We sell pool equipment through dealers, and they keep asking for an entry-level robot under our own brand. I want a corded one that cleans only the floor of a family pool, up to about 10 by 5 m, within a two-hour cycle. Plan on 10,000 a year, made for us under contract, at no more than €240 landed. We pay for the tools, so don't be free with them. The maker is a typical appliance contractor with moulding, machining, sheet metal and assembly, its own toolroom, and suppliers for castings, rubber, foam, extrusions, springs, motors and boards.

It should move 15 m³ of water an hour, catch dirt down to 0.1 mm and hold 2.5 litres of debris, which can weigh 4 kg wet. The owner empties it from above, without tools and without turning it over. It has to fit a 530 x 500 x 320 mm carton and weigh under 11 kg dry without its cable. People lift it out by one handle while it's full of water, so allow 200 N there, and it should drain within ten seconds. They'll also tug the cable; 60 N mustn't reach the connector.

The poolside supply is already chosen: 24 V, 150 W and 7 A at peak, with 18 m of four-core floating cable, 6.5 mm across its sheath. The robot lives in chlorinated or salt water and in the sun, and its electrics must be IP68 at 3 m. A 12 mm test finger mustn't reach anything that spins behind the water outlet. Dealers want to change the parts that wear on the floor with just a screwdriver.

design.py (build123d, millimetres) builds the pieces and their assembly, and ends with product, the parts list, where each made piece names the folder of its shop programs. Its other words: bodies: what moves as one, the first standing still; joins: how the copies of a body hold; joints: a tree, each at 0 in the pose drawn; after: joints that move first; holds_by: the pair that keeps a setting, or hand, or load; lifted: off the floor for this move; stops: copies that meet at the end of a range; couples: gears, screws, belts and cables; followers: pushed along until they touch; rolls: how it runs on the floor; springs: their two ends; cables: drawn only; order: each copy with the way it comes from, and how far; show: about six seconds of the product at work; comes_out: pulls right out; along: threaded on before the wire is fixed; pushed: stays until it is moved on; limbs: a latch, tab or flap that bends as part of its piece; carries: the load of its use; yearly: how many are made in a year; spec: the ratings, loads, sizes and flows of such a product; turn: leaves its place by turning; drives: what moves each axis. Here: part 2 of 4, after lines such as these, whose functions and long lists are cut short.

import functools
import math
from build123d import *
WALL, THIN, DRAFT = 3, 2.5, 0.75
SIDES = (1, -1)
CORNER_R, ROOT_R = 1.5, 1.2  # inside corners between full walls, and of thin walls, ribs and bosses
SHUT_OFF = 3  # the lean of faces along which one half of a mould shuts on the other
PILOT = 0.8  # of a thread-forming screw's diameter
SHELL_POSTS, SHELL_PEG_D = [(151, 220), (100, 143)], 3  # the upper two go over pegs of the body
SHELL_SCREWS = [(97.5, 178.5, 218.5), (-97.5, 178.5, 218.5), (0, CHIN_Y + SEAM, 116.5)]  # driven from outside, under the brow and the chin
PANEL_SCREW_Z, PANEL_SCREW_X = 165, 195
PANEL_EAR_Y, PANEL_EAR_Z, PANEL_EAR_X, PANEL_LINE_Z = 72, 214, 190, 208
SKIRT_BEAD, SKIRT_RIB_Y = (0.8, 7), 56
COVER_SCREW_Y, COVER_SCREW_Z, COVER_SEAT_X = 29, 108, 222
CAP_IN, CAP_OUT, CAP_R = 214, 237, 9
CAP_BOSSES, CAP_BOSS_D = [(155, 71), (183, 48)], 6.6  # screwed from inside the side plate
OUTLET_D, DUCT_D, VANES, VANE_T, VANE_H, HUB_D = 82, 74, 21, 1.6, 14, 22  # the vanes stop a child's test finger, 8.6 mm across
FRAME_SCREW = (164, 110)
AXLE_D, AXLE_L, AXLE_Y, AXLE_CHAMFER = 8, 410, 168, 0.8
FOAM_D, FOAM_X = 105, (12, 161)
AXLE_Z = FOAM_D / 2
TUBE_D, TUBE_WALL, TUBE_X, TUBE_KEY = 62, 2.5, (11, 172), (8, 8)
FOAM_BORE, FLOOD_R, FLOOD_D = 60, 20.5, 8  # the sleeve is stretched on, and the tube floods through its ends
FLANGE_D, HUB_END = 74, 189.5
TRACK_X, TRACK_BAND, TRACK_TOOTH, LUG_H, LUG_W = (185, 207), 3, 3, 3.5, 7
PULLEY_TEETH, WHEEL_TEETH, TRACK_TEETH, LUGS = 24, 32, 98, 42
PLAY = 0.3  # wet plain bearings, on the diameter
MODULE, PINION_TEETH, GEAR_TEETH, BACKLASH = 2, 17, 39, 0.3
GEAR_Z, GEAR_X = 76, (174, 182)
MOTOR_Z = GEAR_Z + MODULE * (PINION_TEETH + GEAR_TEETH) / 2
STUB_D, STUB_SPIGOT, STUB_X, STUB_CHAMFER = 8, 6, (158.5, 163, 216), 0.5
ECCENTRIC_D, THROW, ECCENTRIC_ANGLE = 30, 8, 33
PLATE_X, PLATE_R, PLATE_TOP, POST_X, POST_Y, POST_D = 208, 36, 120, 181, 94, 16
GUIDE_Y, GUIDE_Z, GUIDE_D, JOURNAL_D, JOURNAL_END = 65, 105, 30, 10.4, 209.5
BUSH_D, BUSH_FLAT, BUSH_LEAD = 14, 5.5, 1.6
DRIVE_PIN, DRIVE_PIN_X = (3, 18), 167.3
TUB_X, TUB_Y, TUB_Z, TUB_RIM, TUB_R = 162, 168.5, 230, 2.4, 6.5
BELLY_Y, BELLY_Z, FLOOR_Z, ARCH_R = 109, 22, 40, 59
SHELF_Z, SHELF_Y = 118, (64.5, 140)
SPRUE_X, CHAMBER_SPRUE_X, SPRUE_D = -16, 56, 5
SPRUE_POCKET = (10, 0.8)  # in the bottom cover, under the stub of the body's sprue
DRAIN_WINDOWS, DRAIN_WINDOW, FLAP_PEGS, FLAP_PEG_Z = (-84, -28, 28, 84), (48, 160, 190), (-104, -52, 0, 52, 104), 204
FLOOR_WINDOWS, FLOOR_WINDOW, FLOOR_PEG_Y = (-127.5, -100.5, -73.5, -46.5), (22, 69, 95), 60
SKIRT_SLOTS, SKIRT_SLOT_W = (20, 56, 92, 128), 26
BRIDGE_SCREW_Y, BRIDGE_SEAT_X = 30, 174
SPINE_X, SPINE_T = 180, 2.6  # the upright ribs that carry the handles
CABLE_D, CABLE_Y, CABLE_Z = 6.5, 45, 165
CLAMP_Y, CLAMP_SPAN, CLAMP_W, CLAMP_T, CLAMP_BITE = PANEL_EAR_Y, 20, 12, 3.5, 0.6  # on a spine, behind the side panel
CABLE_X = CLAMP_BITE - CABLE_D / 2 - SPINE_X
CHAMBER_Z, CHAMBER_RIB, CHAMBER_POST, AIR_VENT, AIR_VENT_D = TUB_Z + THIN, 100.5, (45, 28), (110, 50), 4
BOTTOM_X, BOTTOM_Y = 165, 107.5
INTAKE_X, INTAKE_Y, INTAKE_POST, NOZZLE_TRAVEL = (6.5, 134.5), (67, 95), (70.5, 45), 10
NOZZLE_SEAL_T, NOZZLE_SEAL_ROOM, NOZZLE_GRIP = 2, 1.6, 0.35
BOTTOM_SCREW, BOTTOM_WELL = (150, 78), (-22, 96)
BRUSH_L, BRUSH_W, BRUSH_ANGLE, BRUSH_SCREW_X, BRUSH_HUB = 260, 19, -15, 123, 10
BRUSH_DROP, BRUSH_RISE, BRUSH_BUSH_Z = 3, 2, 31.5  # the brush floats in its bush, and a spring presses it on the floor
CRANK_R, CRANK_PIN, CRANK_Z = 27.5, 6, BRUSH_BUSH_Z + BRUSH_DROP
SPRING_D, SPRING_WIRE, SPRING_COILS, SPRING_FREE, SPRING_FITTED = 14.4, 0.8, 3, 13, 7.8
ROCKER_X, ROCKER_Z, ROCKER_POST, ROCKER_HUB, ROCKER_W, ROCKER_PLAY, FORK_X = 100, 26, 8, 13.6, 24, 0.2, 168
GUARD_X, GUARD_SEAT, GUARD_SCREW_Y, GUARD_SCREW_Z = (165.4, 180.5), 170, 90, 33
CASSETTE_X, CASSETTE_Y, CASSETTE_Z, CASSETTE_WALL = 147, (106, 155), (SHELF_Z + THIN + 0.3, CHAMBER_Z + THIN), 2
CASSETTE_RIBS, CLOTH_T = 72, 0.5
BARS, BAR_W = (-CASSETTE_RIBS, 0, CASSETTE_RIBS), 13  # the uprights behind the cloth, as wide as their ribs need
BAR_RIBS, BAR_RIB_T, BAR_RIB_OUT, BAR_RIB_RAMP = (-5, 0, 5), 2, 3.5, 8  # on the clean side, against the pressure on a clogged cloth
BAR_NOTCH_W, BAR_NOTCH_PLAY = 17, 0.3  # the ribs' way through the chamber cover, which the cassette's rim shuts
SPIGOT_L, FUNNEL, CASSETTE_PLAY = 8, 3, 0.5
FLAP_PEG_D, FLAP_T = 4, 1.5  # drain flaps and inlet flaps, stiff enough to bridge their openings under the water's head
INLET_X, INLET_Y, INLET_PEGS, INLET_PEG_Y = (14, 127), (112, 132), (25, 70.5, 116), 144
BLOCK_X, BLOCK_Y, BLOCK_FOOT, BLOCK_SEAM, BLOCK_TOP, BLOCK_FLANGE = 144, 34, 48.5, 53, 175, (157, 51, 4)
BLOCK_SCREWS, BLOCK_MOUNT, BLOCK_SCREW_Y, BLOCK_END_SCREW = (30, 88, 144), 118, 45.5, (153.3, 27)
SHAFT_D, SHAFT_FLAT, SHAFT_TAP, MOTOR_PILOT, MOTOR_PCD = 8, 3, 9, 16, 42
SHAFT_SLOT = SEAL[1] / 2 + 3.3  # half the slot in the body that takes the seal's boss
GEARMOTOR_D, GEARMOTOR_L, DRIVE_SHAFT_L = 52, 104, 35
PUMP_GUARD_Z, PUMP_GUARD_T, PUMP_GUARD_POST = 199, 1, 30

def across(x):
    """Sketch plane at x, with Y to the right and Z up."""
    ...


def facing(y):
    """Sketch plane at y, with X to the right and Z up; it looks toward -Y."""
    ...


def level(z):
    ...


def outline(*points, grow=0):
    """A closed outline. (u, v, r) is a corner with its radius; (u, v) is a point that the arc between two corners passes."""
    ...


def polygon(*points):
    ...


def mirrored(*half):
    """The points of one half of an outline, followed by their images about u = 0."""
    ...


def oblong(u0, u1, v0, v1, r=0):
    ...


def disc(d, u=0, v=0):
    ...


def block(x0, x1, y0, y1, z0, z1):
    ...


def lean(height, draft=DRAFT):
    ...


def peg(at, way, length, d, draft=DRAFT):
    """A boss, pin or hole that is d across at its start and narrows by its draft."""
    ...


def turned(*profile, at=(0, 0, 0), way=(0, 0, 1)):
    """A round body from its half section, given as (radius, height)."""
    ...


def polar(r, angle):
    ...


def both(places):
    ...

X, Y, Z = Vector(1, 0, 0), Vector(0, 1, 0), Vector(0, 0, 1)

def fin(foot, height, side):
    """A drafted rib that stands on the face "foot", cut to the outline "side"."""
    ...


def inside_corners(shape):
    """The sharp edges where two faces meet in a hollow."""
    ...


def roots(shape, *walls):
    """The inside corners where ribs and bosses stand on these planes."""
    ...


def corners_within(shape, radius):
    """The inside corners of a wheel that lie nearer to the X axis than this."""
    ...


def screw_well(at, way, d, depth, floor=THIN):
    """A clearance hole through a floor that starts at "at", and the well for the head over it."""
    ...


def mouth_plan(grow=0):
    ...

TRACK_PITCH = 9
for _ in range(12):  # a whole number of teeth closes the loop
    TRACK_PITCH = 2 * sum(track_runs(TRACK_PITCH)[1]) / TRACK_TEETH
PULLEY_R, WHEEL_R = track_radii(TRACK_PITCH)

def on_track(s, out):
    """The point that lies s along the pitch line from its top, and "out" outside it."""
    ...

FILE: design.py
def track_edge(count, base, height, root, tip):
    """One edge of the track: the band at "base" with evenly spaced teeth or lugs on it."""
    step, points = TRACK_TEETH * TRACK_PITCH / count, []
    for s in (k * step for k in range(count)):
        points += [(*on_track(s + along, base + up), 0) for along, up in ((-root / 2, 0), (-tip / 2, height), (tip / 2, height), (root / 2, 0))]
        a, b, c = points[-1][:2], on_track(s + step / 2, base), on_track(s + step - root / 2, base)
        if math.dist(b, ((a[0] + c[0]) / 2, (a[1] + c[1]) / 2)) > 0.1:
            points.append(b)
    return outline(*points)


def make_track():
    with BuildPart() as part:
        extrude(across(TRACK_X[0]) * track_edge(LUGS, TRACK_BAND / 2, LUG_H, LUG_W, LUG_W - 2), TRACK_X[1] - TRACK_X[0])
        extrude(across(TRACK_X[0]) * track_edge(TRACK_TEETH, -TRACK_BAND / 2, -TRACK_TOOTH, 5.6, 3.2), TRACK_X[1] - TRACK_X[0], mode=Mode.SUBTRACT)
    return part.part


def sprocket(teeth, radius):
    """The teeth that take the track, with a gap at the top."""
    tip, points = radius - TRACK_BAND / 2 - 0.03, []
    root = tip - TRACK_TOOTH - 0.4
    for a in (90 + 360 * (k + 0.5) / teeth for k in range(teeth)):
        points += [polar(r, a + math.degrees(w / r)) for r, w in ((root, -2), (tip, -1), (tip, 1), (root, 2))]
    return polygon(*points)


def tooth_lead(radius):
    """What is bevelled off a sprocket's end, so that the track slides on."""
    tip, end = radius - TRACK_BAND / 2, TRACK_X[1]
    return turned((tip - 2.5, end), (tip + 0.5, end - 3), (tip + 0.5, end), way=X)


def involute(teeth, first):
    """A spur gear's outline, with one tooth at the angle "first"."""
    pitch, pressure = MODULE * teeth / 2, math.radians(20)
    base, tip, root = pitch * math.cos(pressure), pitch + MODULE, pitch - 1.25 * MODULE
    roll = lambda r: math.tan(math.acos(base / r)) - math.acos(base / r)
    half = lambda r: math.degrees((math.pi * MODULE / 2 - BACKLASH / 2) / (2 * pitch) + roll(pitch) - roll(max(r, base)))
    start, points = max(base, root + 0.5), []
    flank = [(root, half(start) + math.degrees(0.35 / root), True), (start, half(start), True), ((start + tip) / 2, half((start + tip) / 2), False), (tip, half(tip), True)]
    for a in (first + 360 * k / teeth for k in range(teeth)):
        for way, steps in ((-1, flank), (1, flank[::-1])):
            points += [(*polar(r, a + way * w), 0) if corner else polar(r, a + way * w) for r, w, corner in steps]
    return outline(*points)


def spokes(x, way, length, inner, outer, count, first=0):
    """Radial ribs that stand on the plane at x."""
    with BuildPart() as part:
        for k in range(count):
            rib = across(x) * Rot(Z=first + 360 * k / count) * oblong(inner, outer, -0.9, 0.9)
            extrude(rib if way > 0 else -rib, length, taper=0.55)
    return part.part


def bearing_bore(start, parting, end, drilled):
    """A plain bearing for an 8 mm axle: cored from both ends, then drilled to size."""
    r = (AXLE_D + PLAY) / 2
    waist = r if drilled else r - 0.45
    near, far = (r if drilled else waist + lean(abs(x - parting), 0.55) for x in (start, end))
    wall = [(near, start + 0.5 + r - near), *([] if drilled else [(waist, parting)]), (far, end - 0.5 - r + far)]
    return turned((0, start), (r + 0.5, start), *wall, (r + 0.5, end), (0, end), way=X)


def make_large_gear(drilled=True):
    """Spur gear, flange and track wheel in one, with the brush's eccentric on its inner face."""
    web, face, end = GEAR_X[1], TRACK_X[0] - 0.5, TRACK_X[1]
    rim, bore = WHEEL_R - 6.9, (STUB_D + PLAY) / 2
    hub, cam = STUB_X[1] + 0.4, polar(THROW, ECCENTRIC_ANGLE)
    with BuildPart() as part:
        extrude(across(GEAR_X[0]) * involute(GEAR_TEETH, 90), web - GEAR_X[0])
        add(peg((GEAR_X[0], 0, 0), X, web - GEAR_X[0], MODULE * (GEAR_TEETH - 4.4)), mode=Mode.SUBTRACT)
        extrude(across(web) * disc(2 * WHEEL_R + 5), face - web)
        extrude(across(face) * sprocket(WHEEL_TEETH, WHEEL_R), end - face, taper=0.55)
        add([peg((end, 0, 0), -X, end - face, 2 * rim), tooth_lead(WHEEL_R)], mode=Mode.SUBTRACT)
        add(spokes(face, 1, 14, bore + 1, rim + 0.8, 8))
        add(peg((web, *cam), -X, web - hub - 0.3, ECCENTRIC_D + lean(web - FORK_X, 0.55) * 2, 0.55))
        add(peg((hub, *cam), X, web - hub, ECCENTRIC_D - 4.6, 0.55), mode=Mode.SUBTRACT)
        add(turned((0, hub), (bore + 2.1, hub), (bore + 2.3, web), (bore + 2.5, face), (bore + 2.2, end + 0.5), (0, end + 0.5), way=X))
        fillet(corners_within(part, rim + 0.5).filter_by(lambda edge: edge.center().X > web or edge.is_closed), ROOT_R)
        add(bearing_bore(hub, web, end + 0.5, drilled), mode=Mode.SUBTRACT)
    return part.part


def flatted(d, flat, play=0):
    """A shaft's section with one flat, which faces +V."""
    r, v = (d + play) / 2, flat + play / 2
    return outline((math.sqrt(r * r - v * v), v, 0), (-math.sqrt(r * r - v * v), v, 0), (0, -r))


def make_small_gear():
    """The shaft's cross pin lies in the slot of its hub."""
    end, slot = BLOCK_X + DRIVE_SHAFT_L, DRIVE_PIN[0] / 2
    x0, x1, hub, reach = GEAR_X[0] - 0.5, GEAR_X[1] - 0.5, end - DRIVE_PIN_X + 2, DRIVE_PIN[1] / 2 + 0.7
    with BuildPart() as part:
        extrude(across(x0) * involute(PINION_TEETH, 90), x1 - x0)
        add(peg((x0, 0, 0), X, end - x0, MODULE * (PINION_TEETH - 4.4)), mode=Mode.SUBTRACT)
        add(peg((end, 0, 0), -X, hub, SHAFT_D + 5.2))
        extrude(-(across(end) * oblong(-reach, reach, -slot - THIN, slot + THIN)), hub, taper=0.55)
        extrude(-(across(end) * oblong(-reach - 1, reach + 1, -slot, slot)), hub, taper=-0.55, mode=Mode.SUBTRACT)
        add(peg((end, 0, 0), -X, hub - 4, SHAFT_D + 4.4))
        add(peg((end, 0, 0), -X, hub, SHAFT_D + 0.1, -0.55), mode=Mode.SUBTRACT)
        add(peg((end, 0, 0), X, 3, 4.4, 0), mode=Mode.SUBTRACT)
    return part.part


def make_stub_axle():
    x0, x1, x2 = STUB_X
    r, spigot, edge = STUB_D / 2, STUB_SPIGOT / 2, STUB_CHAMFER
    with BuildPart() as part:
        add(turned((0, x0), (spigot - edge, x0), (spigot, x0 + edge), (spigot, x1), (r - edge / 2, x1), (r, x1 + edge / 2), (r, x2 - edge), (r - edge, x2), (0, x2), way=X))
    return part.part


def make_guide_roller():
    """Turns on a post of the body; its bore has the post's draft."""
    x0, x1, r, face = POST_X + 0.4, TRACK_X[1], GUIDE_D / 2, TRACK_X[0] - 0.5
    wide, narrow = ((JOURNAL_D + PLAY) / 2 + lean(JOURNAL_END - x, 0.55) for x in (x0, x1))
    rim = [(r + 3.5, x0), (r + 3.5, face), (r + 0.1, face), (r - 0.1, x1 - 2), (r - 1, x1), (r - 2.2, x1), (r - 2.45, face)]
    with BuildPart() as part:
        add(turned((wide, x0 + 0.8), (wide + 0.8, x0), *rim, (wide + 2.3, face), (narrow + 2.3, x1 + 0.4), (narrow, x1 + 0.4), way=X))
    return part.part


def make_roller_tube():
    x0, x1 = TUBE_X
    with BuildPart() as part:
        with BuildSketch(across(x0)):
            Circle(TUBE_D / 2)
            Circle(TUBE_D / 2 - TUBE_WALL, mode=Mode.SUBTRACT)
        extrude(amount=x1 - x0)
        with BuildSketch(Plane.XZ):
            with Locations((x1, 0)):
                SlotOverall(2 * TUBE_KEY[1], TUBE_KEY[0])
        extrude(amount=TUBE_D, both=True, mode=Mode.SUBTRACT)
    return part.part


def make_sleeve():
    # Drawn with its free bore, inside the tube that stretches it
    with BuildPart() as part:
        with BuildSketch(across(FOAM_X[0])):
            Circle(FOAM_D / 2)
            Circle(FOAM_BORE / 2, mode=Mode.SUBTRACT)
        extrude(amount=FOAM_X[1] - FOAM_X[0])
    return part.part


def spigot(x, way):
    """The ring that is solvent-cemented into the roller tube."""
    r = TUBE_D / 2 - TUBE_WALL - 0.03
    return turned((r - 2.3, 0), (r, 0), (r - lean(11), 11), (r - 0.7, 12), (r - 2.1, 12), at=(x, 0, 0), way=X * way)


def flood_holes(x, length, first):
    return [peg((x, *polar(FLOOD_R, first + 60 * k)), X, length, FLOOD_D, 1) for k in range(6)]


def make_toothed_end(drilled=True):
    x0, end, bore = TUBE_X[1], TRACK_X[1], (AXLE_D + PLAY) / 2
    face, rim = x0 + WALL, PULLEY_R - 6.9
    with BuildPart() as part:
        extrude(across(x0) * disc(FLANGE_D), WALL)
        extrude(across(face) * sprocket(PULLEY_TEETH, PULLEY_R + 0.09), end - face, taper=0.55)
        add([peg((end, 0, 0), -X, end - face, 2 * rim), tooth_lead(PULLEY_R)], mode=Mode.SUBTRACT)
        add(spigot(x0, -1))
        add(spokes(x0, -1, x0 - FOAM_X[1] - 0.5, TUBE_D / 2 + 0.3, FLANGE_D / 2 - 1, 12, 15))
        for s in SIDES:
            for z in SIDES:
                key = oblong(s * (TUBE_D / 2 - TUBE_WALL - 1), s * (TUBE_D / 2 + 1), z * (TUBE_KEY[0] / 2 - 2.3), z * (TUBE_KEY[0] / 2 - 0.08))
                extrude(-(across(x0) * key), TUBE_KEY[1] - TUBE_KEY[0] / 2, taper=0.55)
        add(spokes(face, 1, 11, bore + 1, rim + 0.6, 6, 7.5))
        add(turned((0, x0 - 6), (bore + 2.3, x0 - 6), (bore + 2.4, x0), (bore + 2.5, face), (bore + 2.3, HUB_END), (0, HUB_END), way=X))
        pockets = corners_within(part, rim + 0.1).filter_by_position(Axis.X, face, end)
        fillet(pockets + corners_within(part, TUBE_D / 2 - TUBE_WALL - 2), ROOT_R)
        add(bearing_bore(x0 - 6, x0, HUB_END, drilled), mode=Mode.SUBTRACT)
        add(flood_holes(x0, WALL, 37.5), mode=Mode.SUBTRACT)
    return part.part


def make_roller_flange(drilled=True):
    x0, x1, bore, r = 1.3, TUBE_X[0], (AXLE_D + PLAY) / 2, FLANGE_D / 2
    with BuildPart() as part:
        add(turned((0, x0), (bore + 2.3, x0), (bore + 2.45, x1 - THIN), (r - 2.3, x1 - THIN), (r - 2.15, x0 + 0.7), (r - 0.15, x0 + 0.7), (r, x1), (bore + 2.45, x1), (bore + 2.3, x1 + 9), (0, x1 + 9), way=X))
        add(spigot(x1, 1))
        add(spokes(x1 - THIN, -1, 5, bore + 1, r - 1, 6))
        pockets = inside_corners(part).filter_by_position(Axis.X, x0, x1 - THIN)
        fillet(pockets + corners_within(part, TUBE_D / 2 - TUBE_WALL - 2), ROOT_R)
        for a in (30, 150, 270):
            extrude(across(x0) * Rot(Z=a) * oblong(r - 4, r + 1, -5, 5), 3.2, taper=2, mode=Mode.SUBTRACT)
        add(bearing_bore(x0, x1, x1 + 9, drilled), mode=Mode.SUBTRACT)
        add(flood_holes(x1 - THIN, THIN, 30), mode=Mode.SUBTRACT)
    return part.part


def make_axle_washer():
    with BuildPart() as part:
        with BuildSketch(across(0)):
            Circle(12)
            Circle((AXLE_D + PLAY) / 2, mode=Mode.SUBTRACT)
        extrude(amount=1, both=True)
    return part.part


def make_axle():
    with BuildPart() as part:
        extrude(across(0) * disc(AXLE_D), AXLE_L / 2, both=True)
        chamfer(part.edges().filter_by(GeomType.CIRCLE), AXLE_CHAMFER)
    return part.part


def make_axle_bushing():
    """A screw of the corner cap holds it by one of its two ears, so one moulding fits all four corners."""
    x0, r, bore, flange = HUB_END + 0.3, BUSH_D / 2, AXLE_D / 2 + 0.05, PLATE_X - THIN
    mouth, (y, z) = bore + lean(15, 0.55), (CAP_BOSSES[1][0] - AXLE_Y, CAP_BOSSES[1][1] - AXLE_Z)
    with BuildPart() as part:
        extrude(across(flange) * oblong(-y - 5, y + 5, -r - 4, r + 4, 6), THIN)
        add(peg((flange, 0, 0), -X, flange - x0, BUSH_D, 0.55))
        add(turned((0, x0), (mouth + BUSH_LEAD, x0), (mouth, x0 + BUSH_LEAD), (bore, AXLE_L / 2 + 0.3), (0, AXLE_L / 2 + 0.3), way=X), mode=Mode.SUBTRACT)
        extrude(across(PLATE_X) * flatted(BUSH_D, BUSH_FLAT), WALL)
        extrude(across(PLATE_X) * flatted(BUSH_D - 4.6, BUSH_FLAT - 2.3), WALL, mode=Mode.SUBTRACT)
        add([peg((flange, s * y, z), X, THIN, 3.5, 0) for s in SIDES], mode=Mode.SUBTRACT)
    return part.part


def posts():
    """Where the side plate's own posts are screwed to the body."""
    return both([(POST_Y, AXLE_Z)])


def journals():
    """The body's long posts: they carry the guide rollers, and locate the side plate."""
    return both([(GUIDE_Y, GUIDE_Z)])


def plate_plan(grow=0):
    low, high = AXLE_Z - PLATE_R, AXLE_Z + PLATE_R
    half = [(GUIDE_Y + 8, PLATE_TOP, 20), (AXLE_Y + 8, high - 0.9, 0), (AXLE_Y + PLATE_R, AXLE_Z), (AXLE_Y - 6, low + 0.5, 0), (AXLE_Y - 50, 24.5, 40)]
    return outline(*mirrored(*half), grow=grow)


def make_side_plate():
    face, depth = PLATE_X + WALL, CAP_IN - PLATE_X
    sockets, bosses = both(CAP_BOSSES), both([(COVER_SCREW_Y, COVER_SCREW_Z)])
    with BuildPart() as part:
        extrude(across(PLATE_X) * plate_plan(), depth, taper=1)
        extrude(across(face) * plate_plan(-THIN), depth, taper=-1, mode=Mode.SUBTRACT)
        for y, top in both([(12, PLATE_TOP - 1.5), (120, 103.5)]):
            extrude(across(face) * oblong(y - 1, y + 1, 26, top), 2.8, taper=1)
        for z in (AXLE_Z + s * 7 for s in SIDES):
            extrude(across(face) * oblong(8 - AXLE_Y, AXLE_Y - 8, z - 1.1, z + 1.1), 2.7, taper=1)
            for s in SIDES:
                extrude(across(face) * oblong(s * (SKIRT_RIB_Y + 5), s * (AXLE_Y - 27), z - 1.2, z + 1.2), 9, taper=1)
        for s in SIDES:
            near, far = s * POST_Y, s * (AXLE_Y - PULLEY_R - 2)
            add(fin(-(across(PLATE_X) * oblong(near, far, AXLE_Z - 1.2, AXLE_Z + 1.2)), 25, level(0) * polygon((PLATE_X, near), (POST_X + 2, near), (POST_X + 2, near + s * 7), (PLATE_X - 8, far), (PLATE_X, far))))
        add([peg((POST_X, y, z), X, PLATE_X - POST_X, POST_D, -0.55) for y, z in posts()])
        add([screw_well((POST_X, y, z), X, 5, 40, WALL) for y, z in posts()], mode=Mode.SUBTRACT)
        seat, r = JOURNAL_END - PLATE_X, JOURNAL_D / 2 + 0.1
        add([peg((face, y, z), X, seat, JOURNAL_D + 6) for y, z in journals()])
        add([turned((0, 0), (r + 1, 0), (r, 0.8), (r, seat), (2.75, seat), (2.75, seat + WALL), (0, seat + WALL), at=(PLATE_X, y, z), way=X) for y, z in journals()], mode=Mode.SUBTRACT)
        add(peg((face, 0, GEAR_Z), X, STUB_X[2] - face + 2.8, STUB_D + 5.6))
        add(turned((0, 0), (STUB_D / 2 + 1.2, 0), (STUB_D / 2 + 0.05, 1.2), (STUB_D / 2 + 0.05, STUB_X[2] - PLATE_X + 0.3), (0, STUB_X[2] - PLATE_X + 0.3), at=(PLATE_X, 0, GEAR_Z), way=X), mode=Mode.SUBTRACT)
        add([peg((face, y, z), X, COVER_SEAT_X - face, 8.6) for y, z in bosses])
        add([peg((COVER_SEAT_X, y, z), -X, COVER_SEAT_X - PLATE_X, 4 * PILOT + 0.1, 0.55) for y, z in bosses], mode=Mode.SUBTRACT)
        add([peg((face, y, z), X, 6, CAP_BOSS_D + 4.6) for y, z in sockets])
        add([peg((face, y, z), X, 7, CAP_BOSS_D + 0.2, -DRAFT) for y, z in sockets] + [peg((PLATE_X, y, z), X, WALL, 3.4, 0) for y, z in sockets], mode=Mode.SUBTRACT)
        for s in SIDES:
            extrude(across(PLATE_X) * Pos(s * AXLE_Y, AXLE_Z) * flatted(BUSH_D, BUSH_FLAT, 0.1), WALL, mode=Mode.SUBTRACT)
    return part.part


# ---- Body, underside and brush
def tub_room(inset):
    """The suction chamber; inset 0 is its inner face."""
    r = ARCH_R + WALL - inset
    knee, top = (AXLE_Y - r * math.cos(0.12), AXLE_Z + r * math.sin(0.12)), AXLE_Z + r
    floor = FLOOR_Z + WALL - inset
    side = outline(*mirrored((knee[0] - 1, floor, 0), (*knee, 0), (AXLE_Y - r * math.sqrt(0.5), AXLE_Z + r * math.sqrt(0.5)), (AXLE_Y, top, 0), (AXLE_Y, TUB_Z + 9, 0)))
    x, y = TUB_X - TUB_RIM + inset, TUB_Y - TUB_RIM + inset
    with BuildPart() as part:
        extrude(-(level(TUB_Z + 1) * oblong(-x, x, -y, y, TUB_R - TUB_RIM + inset)), TUB_Z, taper=0.55)
        extrude(across(-200) * side, 400, mode=Mode.INTERSECT)
    return part.part


def halves_of(shape):
    """A feature of the +Y half, and its twin turned half round."""
    return [shape, Rot(Z=180) * shape]


def twins(places):
    return [(s * p[0], s * p[1], *p[2:]) for p in places for s in SIDES]


def intake_plan(grow, r=2):
    return oblong(INTAKE_X[0] - grow, INTAKE_X[1] + grow, INTAKE_Y[0] - grow, INTAKE_Y[1] + grow, r + grow)


def duct_plan(grow):
    return oblong(INTAKE_X[0] - 2.5 - grow, INTAKE_X[1] + 2.5 + grow, SHELF_Y[0] - grow, SHELF_Y[1] + grow, 3 + grow)


def belly_screws():
    """Place, foot and size of the bottom cover's screws."""
    x, y = BOTTOM_SCREW
    return [((*p, BELLY_Z + THIN), 3) for p in twins([(x, y), (x, -y)])] + [((*p, BELLY_Z + 6.5), 4) for p in twins([BOTTOM_WELL])]


def block_mounts():
    return twins([(BLOCK_MOUNT, BLOCK_SCREW_Y), (BLOCK_MOUNT, -BLOCK_SCREW_Y)])


def cassette_guides():
    """Ramps on the walls of the +Y half, which lead the cassette's foot to its duct."""
    foot, seat, top = AXLE_Z + ARCH_R - 6, CASSETTE_Z[0] + 4, CASSETTE_Z[0] + 34
    ramp = lambda face, wall: polygon((face, foot), (wall, foot), (wall, top), (face + lean(seat - foot), seat))
    face, y = CASSETTE_Y[1] + CASSETTE_PLAY, CASSETTE_Y[1] - 9
    ends = [fin(level(foot) * oblong(s * CASSETTE_RIBS - 1.2, s * CASSETTE_RIBS + 1.2, face - 1, TUB_Y), top - foot, across(0) * ramp(face, TUB_Y - 1)) for s in SIDES]
    side = fin(level(foot) * oblong(CASSETTE_X - 1, TUB_X, y - 1.2, y + 1.2), top - foot, facing(0) * ramp(CASSETTE_X + CASSETTE_PLAY, TUB_X - 1))
    return [*ends, side, side.mirror(Plane.YZ)]

def make_body():
    foot, floor = BELLY_Z + THIN, FLOOR_Z + WALL
    arch = (AXLE_Y - ARCH_R * math.sqrt(0.5), AXLE_Z + ARCH_R * math.sqrt(0.5))
    side = outline(*mirrored((BELLY_Y, foot, 0), (BELLY_Y, AXLE_Z, 0), arch, (TUB_Y, AXLE_Z + ARCH_R, 0), (TUB_Y, TUB_Z, 0)))
    with BuildPart() as duct:
        extrude(level(FLOOR_Z) * duct_plan(2.4), SHELF_Z - FLOOR_Z, taper=0.55)
        extrude(-(level(SHELF_Z) * duct_plan(0)), SHELF_Z - FLOOR_Z, taper=0.55, mode=Mode.SUBTRACT)
        add(cassette_guides())
        add(tub_room(1), mode=Mode.INTERSECT)
    with BuildPart() as flank:
        add([peg((TUB_X, y, z), X, POST_X - TUB_X, 10.6) for y, z in posts()])
        add([peg((JOURNAL_END, y, z), -X, JOURNAL_END - TUB_X, JOURNAL_D, -0.55) for y, z in journals()])
        for places, angles in ((posts(), (45, 135)), (journals(), (0,))):
            for y, z, a in ((y, z, a) for y, z in places for a in angles):
                extrude(across(TUB_X) * Pos(y, z) * Rot(Z=a) * oblong(-11, 11, -1, 1), POST_X - TUB_X, taper=0.55)
        ear_x, ear_z = PANEL_EAR_X - 3, PANEL_EAR_Z
        spine = polygon((TUB_X, FLOOR_Z), (TUB_X + 8, FLOOR_Z), (SPINE_X, GUIDE_Z - 15), (SPINE_X, ear_z - 33), (ear_x, ear_z - 14), (ear_x, ear_z + 5), (TUB_X + 12, TUB_Z - 2), (TUB_X, TUB_Z - 2))
        course = [(PANEL_EAR_Y, TUB_Z), (PANEL_EAR_Y, CABLE_Z - 20), (GUIDE_Y, GUIDE_Z + 8), (GUIDE_Y, FLOOR_Z)]
        stay = polygon((TUB_X, MOTOR_Z - 4), (BRIDGE_SEAT_X - 1, PANEL_SCREW_Z - 8), (BRIDGE_SEAT_X - 1, PANEL_SCREW_Z + 20), (TUB_X, ear_z))
        for s in SIDES:
            root = polygon(*[(s * y + way * SPINE_T / 2, z) for way in SIDES for y, z in course[::way]])
            add([peg((TUB_X, s * PANEL_EAR_Y, ear_z), X, PANEL_EAR_X - TUB_X, 8.6), fin(across(TUB_X) * root, 30, facing(0) * spine)])
            y = s * BRIDGE_SCREW_Y
            add([peg((TUB_X, y, PANEL_SCREW_Z), X, BRIDGE_SEAT_X - TUB_X, 8.6), fin(across(TUB_X) * oblong(y - 1, y + 1, GUIDE_Z, TUB_Z), 15, facing(0) * stay)])
            add(peg((TUB_X, s * GUARD_SCREW_Y, GUARD_SCREW_Z), X, GUARD_SEAT - TUB_X, 6.6))
    x, y = FRAME_SCREW
    with BuildPart() as ear:
        extrude(level(TUB_Z - 15) * outline((TUB_X - 1, y - 4.2, 0), (x + 4.2, y - 4, 3.8), (x + 4.2, y + 4, 3.8), (TUB_X - 1, y + 4.2, 0)), 15)
    with BuildPart() as part:
        extrude(across(-TUB_X) * side, 2 * TUB_X)
        fillet(part.edges().filter_by(Axis.Z).group_by(SortBy.LENGTH)[-1], TUB_R)
        add(tub_room(0), mode=Mode.SUBTRACT)
        extrude(level(foot) * oblong(THIN - TUB_X, TUB_X - THIN, THIN - BELLY_Y, BELLY_Y - THIN, 2), FLOOR_Z - foot, taper=1, mode=Mode.SUBTRACT)
        add(halves_of(duct.part))
        fillet(inside_corners(part), CORNER_R)
        add([*halves_of(flank.part), *halves_of(ear.part), *halves_of(ear.part.mirror(Plane.XZ))])
        add([peg((-TUB_X, CLAMP_Y, z), -X, -CABLE_X - TUB_X, 8.6) for z in clamp_screws()])
        brace = level(0) * polygon((-TUB_X, CLAMP_Y - 24), (-SPINE_X, CLAMP_Y - 3), (-SPINE_X, CLAMP_Y + 3), (-TUB_X, CLAMP_Y + 24))
        add([fin(-(across(-TUB_X) * oblong(CLAMP_Y - 30, CLAMP_Y + 30, z - 1.1, z + 1.1)), 20, brace) for z in clamp_screws()])
        extrude(-(across(-TUB_X) * oblong(CLAMP_Y - CLAMP_W / 2, CLAMP_Y + CLAMP_W / 2, CABLE_Z - 1.3, CABLE_Z + 1.3)), SPINE_X - TUB_X, taper=0.55)
        add([peg((x, y, FLOOR_Z), -Z, FLOOR_Z - z, 2 * d + 0.6) for (x, y, z), d in belly_screws()])
        add([peg((x, y, FLOOR_Z), -Z, 11, 8.4) for x, y in block_mounts()] + [peg((x, y, floor), Z, BLOCK_FOOT - floor, 8.4) for x, y in block_mounts()])
        fillet(roots(part, across(TUB_X), across(-TUB_X), level(FLOOR_Z), level(floor)), ROOT_R)
        add(halves_of(peg((TUB_X, 0, GEAR_Z), X, STUB_X[1] - TUB_X, 13)))
        add([peg((ROCKER_X, 0, floor), Z, WALL, ROCKER_POST + 5), peg((0, 0, floor), Z, SPRING_SEAT + THIN - floor, SPRING_D + 6)])
        post = ROCKER_POST / 2 - 0.06
        add(turned((0, FLOOR_Z), (post + 0.8, FLOOR_Z), (post, FLOOR_Z + 0.8), (post, floor + 0.5), (0, floor + 0.5), at=(ROCKER_X, 0, 0)), mode=Mode.SUBTRACT)
        add(peg((0, 0, FLOOR_Z), Z, SPRING_SEAT - FLOOR_Z, SPRING_D + 2.4, 10), mode=Mode.SUBTRACT)
        add(peg((SPRUE_X, 0, FLOOR_Z), -Z, FLOOR_Z - foot, SPRUE_D))
        add([peg((x, s * TUB_Y, FLAP_PEG_Z), Y * s, 4, FLAP_PEG_D) for x in FLAP_PEGS for s in SIDES])
        add([peg((x, y, FLOOR_Z), -Z, 4, FLAP_PEG_D) for x, y in twins([(x, FLOOR_PEG_Y) for x in FLOOR_WINDOWS])])
        add([peg((x, s * TUB_Y, z), Y * s, 4, SHELL_PEG_D) for x, z in both(SHELL_POSTS[:1]) for s in SIDES])
        add([boss for x, y, z in SHELL_SCREWS for boss in halves_of(peg((x, TUB_Y, z), Y, y - TUB_Y, 8.6))])
        add(body_openings("floor"), mode=Mode.SUBTRACT)
        add(body_openings("sides"), mode=Mode.SUBTRACT)
        add(body_openings("ends"), mode=Mode.SUBTRACT)
        add([peg(at, Z, FLOOR_Z + 0.7 - at[2], d * PILOT + 0.1, 0.55) for at, d in belly_screws()], mode=Mode.SUBTRACT)
        add([peg((x, y, BLOCK_FOOT), -Z, 18, 4 * PILOT + 0.1, 0.55) for x, y in block_mounts()], mode=Mode.SUBTRACT)
        add(frame_pilots(), mode=Mode.SUBTRACT)
    return part.part


def clamp_screws():
    return [CABLE_Z + s * CLAMP_SPAN / 2 for s in (-1, 1)]


def frame_pilots():
    x, y = FRAME_SCREW
    return [peg((*p, TUB_Z), -Z, 13, 4 * PILOT + 0.1, 0.55) for p in twins([(x, y), (x, -y)])]


def body_openings(where):
    """Holes, slots and windows, by the part of the mould that forms them."""
    if where == "floor":
        (wide, near, far), half = FLOOR_WINDOW, SKIRT_SLOT_W / 2
        plans = [intake_plan(1), *(oblong(x - wide / 2, x + wide / 2, near, far, 4) for x in FLOOR_WINDOWS)]
        holes = [Solid.extrude(level(FLOOR_Z - 1) * plan, Z * (WALL + 1.5)) for plan in plans]
        holes += [Solid.extrude_taper(level(BELLY_Z) * oblong(s * x - half, s * x + half, BELLY_Y - 4, BELLY_Y + 1), Z * (FLOOR_Z - 1 - BELLY_Z), 1) for x in SKIRT_SLOTS for s in SIDES]
        return [h for hole in holes for h in halves_of(hole)]
    if where == "ends":
        wide, low, high = DRAIN_WINDOW
        inside = TUB_Y - 5
        holes = [Solid.extrude_taper(facing(TUB_Y + 1) * oblong(x - wide / 2, x + wide / 2, low, high, 4), -Y * 6, 3) for x in DRAIN_WINDOWS]
        holes += [peg(at, -Y, at[1] - inside - 1, 4 * PILOT + 0.1, 0.55) for at in SHELL_SCREWS]
        return [h for hole in holes for h in halves_of(hole)]
    inside, r = TUB_X - 5, SHAFT_SLOT
    slot = outline((-r, MOTOR_Z, 0), (0, MOTOR_Z - r), (r, MOTOR_Z, 0), (r, TUB_Z + 1, 0), (-r, TUB_Z + 1, 0))
    holes = [Solid.extrude_taper(-(across(TUB_X + 0.5) * slot), -X * 5.5, 1), peg((inside, 0, GEAR_Z), X, 7, STUB_SPIGOT + 0.1, 0)]
    holes += [peg((BRIDGE_SEAT_X, s * BRIDGE_SCREW_Y, PANEL_SCREW_Z), -X, BRIDGE_SEAT_X - TUB_X + 0.5, 4 * PILOT + 0.1, 0.55) for s in SIDES]
    holes += [peg((JOURNAL_END, y, z), -X, JOURNAL_END - TUB_X - 0.5, 5 * PILOT + 0.2, 0.25) for y, z in journals()]
    holes += [peg((POST_X, y, z), -X, POST_X - TUB_X, 5 * PILOT + 0.1, 0.55) for y, z in posts()]
    holes += [peg((PANEL_EAR_X, s * PANEL_EAR_Y, PANEL_EAR_Z), -X, PANEL_EAR_X - TUB_X, 4 * PILOT + 0.1, 0.55) for s in SIDES]
    holes += [peg((GUARD_SEAT, s * GUARD_SCREW_Y, GUARD_SCREW_Z), -X, GUARD_SEAT - TUB_X + 0.5, 3 * PILOT + 0.1, 0.55) for s in SIDES]
    single = [peg((-inside, CABLE_Y, CABLE_Z), -X, 6, 10, -1), block(inside, TUB_X + 1, -23, 23, BELLY_Z, FLOOR_Z - 1.5)]
    single += [peg((CABLE_X, CLAMP_Y, z), X, -CABLE_X - TUB_X, 4 * PILOT + 0.1, 0.55) for z in clamp_screws()]
    return [h for hole in holes for h in halves_of(hole)] + single


def inlet_plan(grow):
    return oblong(INLET_X[0] - grow, INLET_X[1] + grow, INLET_Y[0] - grow, INLET_Y[1] + grow, 3 + grow)


def make_duct_cover():
    """A funnel and two ramps lead the cassette's spigot into its hole."""
    top, face = SHELF_Z + THIN, CASSETTE_Y[0] - CASSETTE_PLAY
    ramp = across(0) * polygon((face, top), (face - 0.1, top + 4), (face - 8, top + 15), (face - 11, top + 15), (face - 14, top))
    with BuildPart() as part:
        extrude(level(SHELF_Z) * duct_plan(3), THIN, taper=1)
        extrude(-(level(SHELF_Z) * duct_plan(-0.15)), 3, taper=3)
        extrude(level(SHELF_Z - 3) * duct_plan(-2), 3, taper=3, mode=Mode.SUBTRACT)
        extrude(-(level(SHELF_Z) * inlet_plan(4.4)), 3, taper=3)
        extrude(level(SHELF_Z - 3) * inlet_plan(2.2), 3 + THIN, mode=Mode.SUBTRACT)
        extrude(-(level(top) * inlet_plan(2.2 + FUNNEL)), FUNNEL, taper=45, mode=Mode.SUBTRACT)
        add([fin(level(top) * oblong(x - 1, x + 1, face - 15, face + 1), 16, ramp) for x in (INLET_X[0] - 7, INLET_X[1] + 7)])
    return part.part


def make_chamber_cover():
    """Shuts the clean side, so that the pump draws only through the cassettes, which hang in its windows. Four posts rest on the motor block."""
    (ex, ey), (px, py), (vx, vy) = FRAME_SCREW, CHAMBER_POST, AIR_VENT
    lip_x, lip_y, hole = TUB_X - TUB_RIM - 0.25, TUB_Y - TUB_RIM - 0.25, DUCT_D / 2 + 3.3
    notch = [y + s * (BAR_RIB_OUT + BAR_NOTCH_PLAY) for y, s in zip(CASSETTE_Y, (-1, 1))]
    four = lambda x, y: twins([(x, y), (x, -y)])
    with BuildPart() as ribs:
        extrude(-(level(TUB_Z) * oblong(0.9 - lip_x, lip_x - 0.9, CHAMBER_RIB - 1, CHAMBER_RIB + 1)), 20, taper=0.55)
        extrude(-(level(TUB_Z) * oblong(px - 1, px + 1, -CHAMBER_RIB, CHAMBER_RIB)), 20, taper=0.55)
    with BuildPart() as half:
        extrude(-(level(TUB_Z) * oblong(12 - lip_x, lip_x - 12, lip_y - 1.8, lip_y)), 4, taper=4)
        extrude(-(level(TUB_Z) * oblong(lip_x + 0.25, TUB_X - 0.2, 0.3 - SHAFT_SLOT, SHAFT_SLOT - 0.3)), 25, taper=0.55)
        for s in SIDES:
            extrude(-(level(TUB_Z) * oblong(lip_x - 1.8, lip_x, s * (SHAFT_SLOT + 4), s * (lip_y - 12))), 4, taper=4)
            extrude(level(TUB_Z) * oblong(TUB_X - 6, ex + 6, s * (ey - 7), s * (ey + 7), 3), THIN, taper=1)
    with BuildPart() as part:
        extrude(level(TUB_Z) * oblong(-TUB_X, TUB_X, -TUB_Y, TUB_Y, 6), THIN, taper=1)
        add(halves_of(ribs.part))
        add([peg((x, y, TUB_Z), -Z, TUB_Z - BLOCK_ROOF - 0.2, 14) for x, y in four(px, py)])
        add(halves_of(half.part))
        ends = lambda edge: abs(edge.center().X) > lip_x - 1 or abs(edge.center().Y) > lip_y - 1  # the body's rim sits in these corners
        fillet(inside_corners(part).filter_by(lambda edge: edge.length > 4.5 and not ends(edge)), ROOT_R)
        add(peg((CHAMBER_SPRUE_X, 0, CHAMBER_Z), Z, 1.5, SPRUE_D))
        add([peg((x, y, CHAMBER_Z), -Z, CHAMBER_Z - BLOCK_ROOF - 0.2 - THIN, 10) for x, y in four(px, py)], mode=Mode.SUBTRACT)
        for turn in TURNS:
            extrude(turn * level(TUB_Z).location * cassette_plan(-CASSETTE_PLAY - lean(TUB_Z - CASSETTE_Z[0])), THIN, taper=-15, mode=Mode.SUBTRACT)
            for x in BARS:
                extrude(turn * level(TUB_Z - ROOT_R).location * oblong(x - BAR_NOTCH_W / 2, x + BAR_NOTCH_W / 2, *notch, 1), THIN + ROOT_R, taper=-DRAFT, mode=Mode.SUBTRACT)
        add(turned((0, TUB_Z), (hole, TUB_Z), (hole + 0.1, CHAMBER_Z - 1), (hole + 1.1, CHAMBER_Z), (0, CHAMBER_Z)), mode=Mode.SUBTRACT)
        add([peg((x, y, TUB_Z), Z, THIN, 4.5, -1) for x, y in four(ex, ey)], mode=Mode.SUBTRACT)
        add([peg((x, y, TUB_Z), Z, THIN, AIR_VENT_D, -1) for x, y in four(vx, vy)], mode=Mode.SUBTRACT)
    return part.part


def make_outlet_flap():
    wide, low, high = DRAIN_WINDOW
    half = DRAIN_WINDOWS[-1] + wide / 2 + 7
    with BuildPart() as part:
        with BuildSketch():
            add(oblong(-half, half, low - 7 - FLAP_PEG_Z, 8, 4))
            with Locations([(x, 0) for x in FLAP_PEGS]):
                Circle(FLAP_PEG_D / 2 - 0.1, mode=Mode.SUBTRACT)
        extrude(amount=FLAP_T)
    return part.part


def make_floor_flap():
    """Hangs under the floor's windows. The pump's suction shuts it; out of the pool, the water inside pushes it open."""
    wide, near, far = FLOOR_WINDOW
    with BuildPart() as part:
        with BuildSketch():
            add(oblong(FLOOR_WINDOWS[0] - wide / 2 - 4, FLOOR_WINDOWS[-1] + wide / 2 + 4, FLOOR_PEG_Y - 7, far + 4, 4))
            with Locations([(x, FLOOR_PEG_Y) for x in FLOOR_WINDOWS]):
                Circle(FLAP_PEG_D / 2 - 0.1, mode=Mode.SUBTRACT)
        extrude(amount=FLAP_T)
    return part.part


def bridge_band():
    """The room that the bridge's two raised ears take."""
    half = BRIDGE_SCREW_Y + 7
    return Solid.extrude_taper(across(TUB_X) * oblong(-half, half, PANEL_SCREW_Z - 10, PANEL_SCREW_Z + 10, 5), X * (BRIDGE_SEAT_X + THIN - TUB_X), SHUT_OFF)


def make_omega_bridge():
    """Drops over the drive shaft, shuts the slot in the body and holds the seal's boss down."""
    face, r, web = TUB_X + THIN, SHAFT_SLOT - 0.1, BRIDGE_SCREW_Y - 7
    with BuildPart() as ears:
        half = [(web - 0.4, TUB_X, 0), (web, BRIDGE_SEAT_X, ROOT_R), (40, BRIDGE_SEAT_X, 0), (40, BRIDGE_SEAT_X + THIN, 0), (web - THIN, BRIDGE_SEAT_X + THIN, 0), (web - THIN - 0.4, face, 0)]
        extrude(level(PANEL_SCREW_Z) * outline(*[(x, y, r) for y, x, r in mirrored(*half)]), 12, both=True)
        add(bridge_band(), mode=Mode.INTERSECT)
    with BuildPart() as part:
        extrude(across(TUB_X) * outline(*mirrored((19, MOTOR_Z - 19, 12), (19, 217, 3))), THIN, taper=1)
        saddle = outline((*polar(r, 35), 0), (*polar(r + 2, 35), 0), polar(r + 2, 90), (*polar(r + 2, 145), 0), (*polar(r, 145), 0), polar(r, 90))
        extrude(-(across(TUB_X) * Pos(0, MOTOR_Z) * saddle), 3)
        add([ears.part, peg((face, 0, PANEL_SCREW_Z), X, PANEL_SCREW_X - face, 9)])
        extrude(across(face) * oblong(1.5 - web, web - 1.5, PANEL_SCREW_Z - 1, PANEL_SCREW_Z + 1), BRIDGE_SEAT_X + THIN - face, taper=0.55)
        extrude(across(face) * oblong(-0.9, 0.9, PANEL_SCREW_Z - 10, PANEL_SCREW_Z + 18), 14, taper=0.55)
        fillet(inside_corners(part).filter_by_position(Axis.X, face - 0.1, BRIDGE_SEAT_X), 1)
        add([peg((BRIDGE_SEAT_X, s * BRIDGE_SCREW_Y, PANEL_SCREW_Z), X, THIN, 4.5, 0) for s in SIDES], mode=Mode.SUBTRACT)
        add(peg((PANEL_SCREW_X, 0, PANEL_SCREW_Z), -X, PANEL_SCREW_X - face, 4 * PILOT + 0.1, 0.55), mode=Mode.SUBTRACT)
        gap = SHAFT_D / 2 + 1
        extrude(across(TUB_X) * oblong(-gap, gap, MOTOR_Z - 30, MOTOR_Z + gap, gap - 0.5), THIN, taper=-1, mode=Mode.SUBTRACT)
    return part.part


def make_cable_clamp():
    """Anchors the floating cable to the body: it squeezes the sheath by a fifth."""
    r, t, half = CABLE_D / 2, CLAMP_T, CLAMP_SPAN / 2 + 4.5
    with BuildPart() as part:
        strap = outline((-half, 0, 0), (-r - 0.4, 0, 0), (0, r - CLAMP_BITE), (r + 0.4, 0, 0), (half, 0, 0), (half, t, 0), (r + 2.5, t, 0), (0, r + t - CLAMP_BITE), (-r - 2.5, t, 0), (-half, t, 0))
        extrude(facing(0) * strap, CLAMP_W / 2, both=True)
        extrude(level(0) * oblong(-half, half, -CLAMP_W / 2, CLAMP_W / 2, 3), r + t, taper=1, mode=Mode.INTERSECT)
        add([peg((s * CLAMP_SPAN / 2, 0, 0), Z, t, 4.5, 0) for s in SIDES], mode=Mode.SUBTRACT)
    return part.part


def make_lower_guard():
    """Keeps stones out of the gears, between the bottom cover and the track."""
    (x0, x1), top = GUARD_X, BELLY_Z + THIN
    with BuildPart() as part:
        strip = across(GUARD_SEAT) * oblong(-BOTTOM_Y, BOTTOM_Y, BELLY_Z, top)
        extrude(strip, x1 - GUARD_SEAT, taper=DRAFT)
        extrude(-strip, GUARD_SEAT - x0, taper=DRAFT)
        for y in (s * GUARD_SCREW_Y for s in SIDES):
            lug = outline((y - 9, top - 1, 0), (y + 9, top - 1, 0), (y + 5, GUARD_SCREW_Z + 5, 4), (y - 5, GUARD_SCREW_Z + 5, 4))
            extrude(across(GUARD_SEAT) * lug, THIN)
            add(peg((GUARD_SEAT, y, GUARD_SCREW_Z), X, THIN, 3.4, 0), mode=Mode.SUBTRACT)
    return part.part


def side_recess(side, grow):
    return oblong(side * (BOTTOM_X - 30 - grow), side * (BOTTOM_X - 8 + grow), -30 - grow, 30 + grow, 2 + grow)


def make_bottom_cover():
    top, (px, py) = BELLY_Z + THIN, INTAKE_POST
    dome, seat = top + NOZZLE_TRAVEL + THIN, FLOOR_Z - NOZZLE_SEAL_ROOM
    with BuildPart() as intake:
        extrude(level(top) * intake_plan(3.2), seat - top, taper=0.55)
        add(peg((px, py, top), Z, dome + 2.3 - top, 20.4))
    with BuildPart() as mouth:
        extrude(level(BELLY_Z) * intake_plan(0.7), seat - BELLY_Z, taper=0.55)
        add(nozzle_socket())
    with BuildPart() as part:
        extrude(level(BELLY_Z) * oblong(-BOTTOM_X, BOTTOM_X, -BOTTOM_Y, BOTTOM_Y, 8), THIN, taper=1)
        for s in SIDES:
            extrude(level(top) * side_recess(s, 1.5), 1, taper=5)
            extrude(level(BELLY_Z) * side_recess(s, 0), 1.2, taper=5, mode=Mode.SUBTRACT)
        extrude(level(BELLY_Z) * oblong(BOTTOM_X - 28, BOTTOM_X - 10, -16, 16, 3), 4, taper=1, mode=Mode.SUBTRACT)
        add(halves_of(intake.part))
        add(peg((0, 0, top), Z, BRUSH_BUSH_Z - top, BRUSH_HUB + 5.5))
        fillet(inside_corners(part).filter_by(lambda edge: edge.center().Z > top - 0.1 and (abs(edge.center().Y) > 33 or abs(edge.center().X) < 20)), ROOT_R)
        for s in SIDES:
            extrude(level(top) * oblong(-140, 140, s * (BELLY_Y - 4.6), s * (BELLY_Y - 2.8)), 4, taper=2)
        fillet(inside_corners(part).filter_by(lambda edge: abs(abs(edge.center().Y) - BELLY_Y + 4.6) < 0.1), ROOT_R)
        add(halves_of(mouth.part), mode=Mode.SUBTRACT)
        add(peg((SPRUE_X, 0, top), -Z, SPRUE_POCKET[1], SPRUE_POCKET[0], 30), mode=Mode.SUBTRACT)
        bore, post, end = (BRUSH_HUB + PLAY) / 2, ROCKER_POST / 2, FLOOR_Z + WALL
        add(turned((0, BELLY_Z), (bore + 0.6, BELLY_Z), (bore, BELLY_Z + 0.6), (bore - 0.09, BRUSH_BUSH_Z), (0, BRUSH_BUSH_Z)), mode=Mode.SUBTRACT)
        add(turned((1.5, top), (6.5, top), (6.5, ROCKER_Z - 0.1), (post, ROCKER_Z - 0.1), (post - 0.16, end - 0.7), (post - 0.8, end), (1.7, end), at=(ROCKER_X, 0, 0)))
        for (x, y, z), d in belly_screws():
            if z > top:
                add(peg((x, y, top), Z, z - top, 13))
                add(screw_well((x, y, z), -Z, d, 5), mode=Mode.SUBTRACT)
            else:
                add(peg((x, y, BELLY_Z), Z, THIN, d + 0.4, 0), mode=Mode.SUBTRACT)
    return part.part


def nozzle_socket():
    """The room for the nozzle's cup, round the post that guides it."""
    top = BELLY_Z + THIN
    dome = top + NOZZLE_TRAVEL + THIN
    return turned((0, BELLY_Z), (8, BELLY_Z), (7.8, dome), (3.6, dome), (3.47, top), (1.25, top), (1.13, dome), (0, dome), at=(*INTAKE_POST, 0))


def make_intake_nozzle():
    (px, py), foot = INTAKE_POST, BELLY_Z - THIN
    floor, edge = BELLY_Z + THIN + NOZZLE_TRAVEL, INTAKE_Y[0] - 3
    with BuildPart() as part:
        extrude(level(foot) * intake_plan(4.3), THIN, taper=1)
        extrude(level(foot) * outline((px - 25, edge, 0), (px, py - 17, 10), (px + 25, edge, 0)), THIN, taper=1)
        extrude(level(BELLY_Z) * intake_plan(0.3), FLOOR_Z + WALL + NOZZLE_TRAVEL - BELLY_Z, taper=0.55)
        extrude(level(foot) * intake_plan(-1.7), 40, taper=0.55, mode=Mode.SUBTRACT)
        add(peg((px, py, BELLY_Z), Z, floor + 2 - BELLY_Z, 15))
        add(turned((0, foot), (5.4, foot), (5.2, floor), (3.75, floor), (3.75, floor + 2), (0, floor + 2), at=(px, py, 0)), mode=Mode.SUBTRACT)
        for k in range(-2, 3):
            extrude(level(foot) * oblong(px + 6 * k - 2, px + 6 * k + 2, edge - 8, edge - 2.5), THIN, mode=Mode.SUBTRACT)
        for x, way in zip(INTAKE_X, (-1, 1)):  # notches for the fingernails
            extrude(-(level(BELLY_Z) * oblong(x + way * 1.3, x + way * 6, INTAKE_Y[0] + 5, INTAKE_Y[1] - 5)), 1.3, mode=Mode.SUBTRACT)
    return part.part


def seal_window():
    """The window clears the nozzle, but for four tongues that press on its short walls."""
    (x0, x1), (y0, y1), g = INTAKE_X, INTAKE_Y, NOZZLE_GRIP
    tongues = [(depth, (y0 + y1) / 2 + 6 * s + along) for s in (-1, 1) for depth, along in ((g, -2.5), (-g, -1.5), (-g, 1.5), (g, 2.5))]
    end = [(g, y0 - g, 2 + g), *[(depth, y, 0.5) for depth, y in tongues], (g, y1 + g, 2 + g)]
    return [(x1 + depth, y, r) for depth, y, r in end] + [(x0 - depth, y, r) for depth, y, r in reversed(end)]


def make_nozzle_seal():
    with BuildPart() as part:
        extrude(intake_plan(5.5), NOZZLE_SEAL_T)
        extrude(outline(*seal_window()), NOZZLE_SEAL_T, mode=Mode.SUBTRACT)
    return part.part


BRUSH_TOP = BELLY_Z - BRUSH_RISE - 0.8
BRUSH_BASE, BRUSH_SEAT, SPRING_SEAT = BRUSH_TOP - 8.5, BRUSH_TOP - 10, CRANK_Z + WALL + SPRING_FITTED


def brush_plan(inset):
    return oblong(inset - BRUSH_L / 2, BRUSH_L / 2 - inset, inset - BRUSH_W / 2, BRUSH_W / 2 - inset, 4 - inset)


def make_brush_carrier():
    roof, neck = BRUSH_TOP - THIN, CRANK_Z + 4
    with BuildPart() as part:
        extrude(level(BRUSH_BASE + 1) * brush_plan(0), BRUSH_TOP - BRUSH_BASE - 1, taper=1)
        extrude(level(BRUSH_BASE + 1) * brush_plan(2), roof - BRUSH_BASE - 1, taper=1, mode=Mode.SUBTRACT)
        add([peg((s * BRUSH_SCREW_X, 0, roof), -Z, roof - BRUSH_SEAT, 6.6) for s in SIDES])
        add([peg((s * BRUSH_SCREW_X, 0, BRUSH_SEAT), Z, BRUSH_TOP - BRUSH_SEAT, 3 * PILOT + 0.1, 0.55) for s in SIDES], mode=Mode.SUBTRACT)
        add(peg((0, 0, BRUSH_TOP), Z, 0.8, BRUSH_HUB + 4))
        add(peg((0, 0, BRUSH_TOP), Z, CRANK_Z - BRUSH_TOP, BRUSH_HUB, 0.55))
        extrude(level(CRANK_Z) * flatted(BRUSH_HUB - 1.4, 3), neck - CRANK_Z, taper=0.55)
        add(peg((0, 0, neck), -Z, 9.5, 3 * PILOT + 0.1, 0.55), mode=Mode.SUBTRACT)
        add(peg((0, 0, roof), Z, neck - roof - 11, 5.5), mode=Mode.SUBTRACT)
    return part.part


def make_brush():
    """Its fingers stand on the floor under 2.5 N of the spring."""
    roof = BRUSH_TOP - THIN
    with BuildPart() as part:
        extrude(level(BRUSH_BASE) * brush_plan(1.9), roof - BRUSH_BASE)
        add([peg((s * BRUSH_SCREW_X, 0, BRUSH_BASE), -Z, BRUSH_BASE - BRUSH_SEAT, 9.4, 3) for s in SIDES])
        add([peg((s * BRUSH_SCREW_X, 0, BRUSH_SEAT), Z, BRUSH_TOP - BRUSH_SEAT, 6.3, 0) for s in SIDES], mode=Mode.SUBTRACT)
        add([peg((7.5 * k, s * 4, BRUSH_BASE), -Z, BRUSH_BASE, 3.6, 3) for k in range(-15, 16) for s in SIDES])
    return part.part


def make_brush_crank():
    """Its pin is long enough to stay in the rocker's slot as the brush rises and falls."""
    roof, seat, pin = CRANK_Z + 4, SPRING_D / 2 + 1.3, BRUSH_BUSH_Z - BELLY_Z - THIN - 0.3
    with BuildPart() as part:
        extrude(level(CRANK_Z) * outline((-seat, -seat, seat - 1.5), (CRANK_R + 5, -5, 4.3), (CRANK_R + 5, 5, 4.3), (-seat, seat, seat - 1.5)), WALL, taper=1)
        add(peg((0, 0, CRANK_Z + WALL), Z, 3, SPRING_D - 2 * SPRING_WIRE - 0.6))
        extrude(level(CRANK_Z) * flatted(BRUSH_HUB - 1.4, 3, 0.1), roof - CRANK_Z, taper=0.55, mode=Mode.SUBTRACT)
        add(peg((0, 0, roof), Z, 2, 3.4, 0), mode=Mode.SUBTRACT)
        add(peg((CRANK_R, 0, CRANK_Z), -Z, pin, CRANK_PIN, 0.55))
        add(peg((CRANK_R, 0, CRANK_Z - pin), Z, pin, CRANK_PIN - 3.4), mode=Mode.SUBTRACT)
    return part.part


def make_brush_spring():
    return make_ring(SPRING_D - 2 * SPRING_WIRE, SPRING_D, SPRING_FITTED)


CRANK_AT = polar(CRANK_R, BRUSH_ANGLE)
ROCKER_ANGLE = math.degrees(math.atan2(-CRANK_AT[1], ROCKER_X - CRANK_AT[0]))


def make_rocker():
    """A slot at one end takes the brush's crank pin; the fork at the other straddles the eccentric. Crossed ribs keep the arm from twisting."""
    fork, tail, top, deck = FORK_X - ROCKER_X - 0.4, ROCKER_X - CRANK_R, GEAR_Z + THROW + 6, ROCKER_Z + WALL
    gap, arm, slot = ECCENTRIC_D / 2 + 0.3 - lean(GEAR_Z - deck, 0.55), ROCKER_W / 2, (CRANK_PIN + ROCKER_PLAY) / 2
    bay, rail, ribs, rim = fork / 2, arm - 1.2, FLOOR_Z - 2.5 - deck, BRUSH_BUSH_Z - 0.3
    with BuildPart() as part:
        half = [(-tail - 9, 7.4, 5), (0, arm, 0), (fork - 2.1, arm, 0), (fork - 2.1, gap + 8.2, 0), (fork + 2.1, gap + 8.2, 0)]
        extrude(level(ROCKER_Z) * outline(*half, *[(x, -y, r) for x, y, r in reversed(half)]), WALL, taper=0.55)
        for s in SIDES:
            extrude(level(deck) * oblong(fork - 2, fork + 2, s * gap, s * (gap + 8), 1.9), top - deck, taper=0.55)
            extrude(level(deck) * oblong(0, fork, s * rail - 0.9, s * rail + 0.9), ribs, taper=0.55)
            for k in range(2):
                reach = math.hypot(bay / 2, rail) - 0.3
                extrude(level(deck) * Pos((k + 0.5) * bay, 0) * Rot(Z=s * math.degrees(math.atan2(rail, bay / 2))) * oblong(-reach, reach, -0.8, 0.8), ribs, taper=0.55)
        extrude(level(deck) * oblong(fork - 1.2, fork + 1.2, -gap - 3, gap + 3), 20, taper=0.55)
        extrude(level(deck) * oblong(-1.2, 1.2, -rail - 0.5, rail + 0.5), ribs, taper=0.55)
        extrude(level(deck) * oblong(-tail + 20, 0, -1, 1), 4, taper=1)
        extrude(level(deck) * oblong(-tail - 7.5, -tail + 6, -slot - 2.2, slot + 2.2, 4.5), rim - deck)
        add(peg((0, 0, deck), Z, ROCKER_HUB - WALL, ROCKER_POST + 5.3))
        add(peg((0, 0, ROCKER_Z), Z, ROCKER_HUB, ROCKER_POST + ROCKER_PLAY, 0.55), mode=Mode.SUBTRACT)
        extrude(level(ROCKER_Z) * oblong(-tail - 5.5, -tail + 4, -slot, slot, 2.5), rim - ROCKER_Z, taper=-0.55, mode=Mode.SUBTRACT)
    return part.part


# ---- Filter cassettes
def cassette_plan(inset):
    return oblong(inset - CASSETTE_X, CASSETTE_X - inset, CASSETTE_Y[0] + inset, CASSETTE_Y[1] - inset)


def basket(inset, floor, rim):
    """The cassette's outside, or its room: it widens upward by its draft."""
    return Rot(Y=180) * Solid.extrude_taper(level(-rim) * cassette_plan(inset - lean(rim - floor)), Z * (rim - floor), DRAFT)


def cassette_windows(side):
    """The windows of the inner (-1) or outer (1) wall."""
    low, high = CASSETTE_Z
    wall = Pos(0, CASSETTE_Y[side > 0], low) * Rot(X=-side * DRAFT) * Rot(Z=90 - 90 * side)
    spans, rail = [(BAR_W / 2, CASSETTE_RIBS - BAR_W / 2), (CASSETTE_RIBS + BAR_W / 2, CASSETTE_X - 8)], (high - low) / 2
    panes = [facing(1) * oblong(s * a, s * b, *z, 3) for s in SIDES for a, b in spans for z in ((9, rail - 2.5), (rail + 2.5, high - low - 12))]
    return [wall * Solid.extrude_taper(pane, -Y * (CASSETTE_WALL + 1.3), 3) for pane in panes]


def cassette_ribs():
    """The ribs of both walls. They run out at their ends, which leads them through the cover and clears the ramps at the foot."""
    foot, head, wall = CASSETTE_Z[0] + 6, CASSETTE_Z[1] - 5, CASSETTE_Y[0]
    side = across(0) * polygon((wall, foot), (wall, head), (wall - BAR_RIB_OUT, head - BAR_RIB_RAMP), (wall - BAR_RIB_OUT, foot + BAR_RIB_RAMP))
    rib = fin(facing(wall) * oblong(-BAR_RIB_T / 2, BAR_RIB_T / 2, *CASSETTE_Z), BAR_RIB_OUT + 1, side)
    return [Pos(x + dx, 0) * one for x in BARS for dx in BAR_RIBS for one in (rib, rib.mirror(facing(sum(CASSETTE_Y) / 2)))]


def make_cassette():
    (low, high), t = CASSETTE_Z, CASSETTE_WALL
    with BuildPart() as part:
        add(basket(0, low, high - THIN))
        extrude(-(level(high) * mouth_plan(-0.8)), THIN, taper=1)
        add(basket(t, low + t, high), mode=Mode.SUBTRACT)
        extrude(-(level(low) * inlet_plan(1.9)), SPIGOT_L - 2.5, taper=1)
        extrude(-(level(low - SPIGOT_L + 2.5) * inlet_plan(1.9 - lean(SPIGOT_L - 2.5, 1))), 2.5, taper=20)
        extrude(level(low - SPIGOT_L) * inlet_plan(0), SPIGOT_L + t, taper=0.55, mode=Mode.SUBTRACT)
        add([peg((x, INLET_PEG_Y, low + t), Z, 4, FLAP_PEG_D) for x in INLET_PEGS])
        add(cassette_windows(1) + cassette_windows(-1), mode=Mode.SUBTRACT)
        add(cassette_ribs())
    return part.part


def make_filter_cloth():
    """Lines a wall of the cassette from inside, so that the flow presses it on its weld."""
    with BuildPart() as part:
        extrude(oblong(3 - CASSETTE_X, CASSETTE_X - 3, CASSETTE_WALL + 1, CASSETTE_Z[1] - CASSETTE_Z[0] - 7, 2), CLOTH_T)
    return part.part


def make_filter_flap():
    with BuildPart() as part:
        with BuildSketch():
            add(oblong(INLET_X[0] - 4, INLET_X[1] + 4, INLET_Y[0] - 2.5, INLET_PEG_Y + 6, 3))
            with Locations([(x, INLET_PEG_Y) for x in INLET_PEGS]):
                Circle(FLAP_PEG_D / 2 - 0.1, mode=Mode.SUBTRACT)
        extrude(amount=FLAP_T)
    return part.part


def make_cassette_handle():
    high = CASSETTE_Z[1]
    spread = lean(high - CASSETTE_Z[0] - CASSETTE_WALL) - CASSETTE_WALL - 0.15
    near, far = CASSETTE_Y[0] - spread, CASSETTE_Y[1] + spread
    outer = [(near - 3.5, high, 0), (near, high, 0), (near, high - 6, 0), (near + 4, high - 6, 0), (near + 5, high + 19, 6), (far - 4, high + 9, 6), (far - 4, high - 6, 0), (far, high - 6, 0), (far, high, 0), (far + 4, high, 0)]
    back = [(far + 1, high + 14, 8), (near - 1, high + 26, 10)]
    with BuildPart() as part:
        side = across(0) * outline(*outer, *back)
        extrude(side, 2.2, taper=2)
        extrude(-side, 2.2, taper=2)
    return part.part


# ---- Motor block
def block_plan(x, y, r):
    return oblong(-x, x, -y, y, r)


def motor_screws():
    return [polar(MOTOR_PCD / 2, 45 + 90 * k) for k in range(4)]


def pump_guard_posts():
    return [polar(PUMP_GUARD_POST, 90 * k) for k in range(4)]


def block_screws():
    quarter = [*[(x, BLOCK_SCREW_Y) for x in BLOCK_SCREWS], BLOCK_END_SCREW]
    return [(sx * x, sy * y) for x, y in quarter for sx in SIDES for sy in SIDES]


BLOCK_END, BLOCK_ROOF, BLOCK_BOSS, BLOCK_CORNER = BLOCK_X + 3.5, BLOCK_TOP + WALL, 7, 5.5
BLOCK_SPLAY = lean(BLOCK_TOP - BLOCK_SEAM, 0.55)
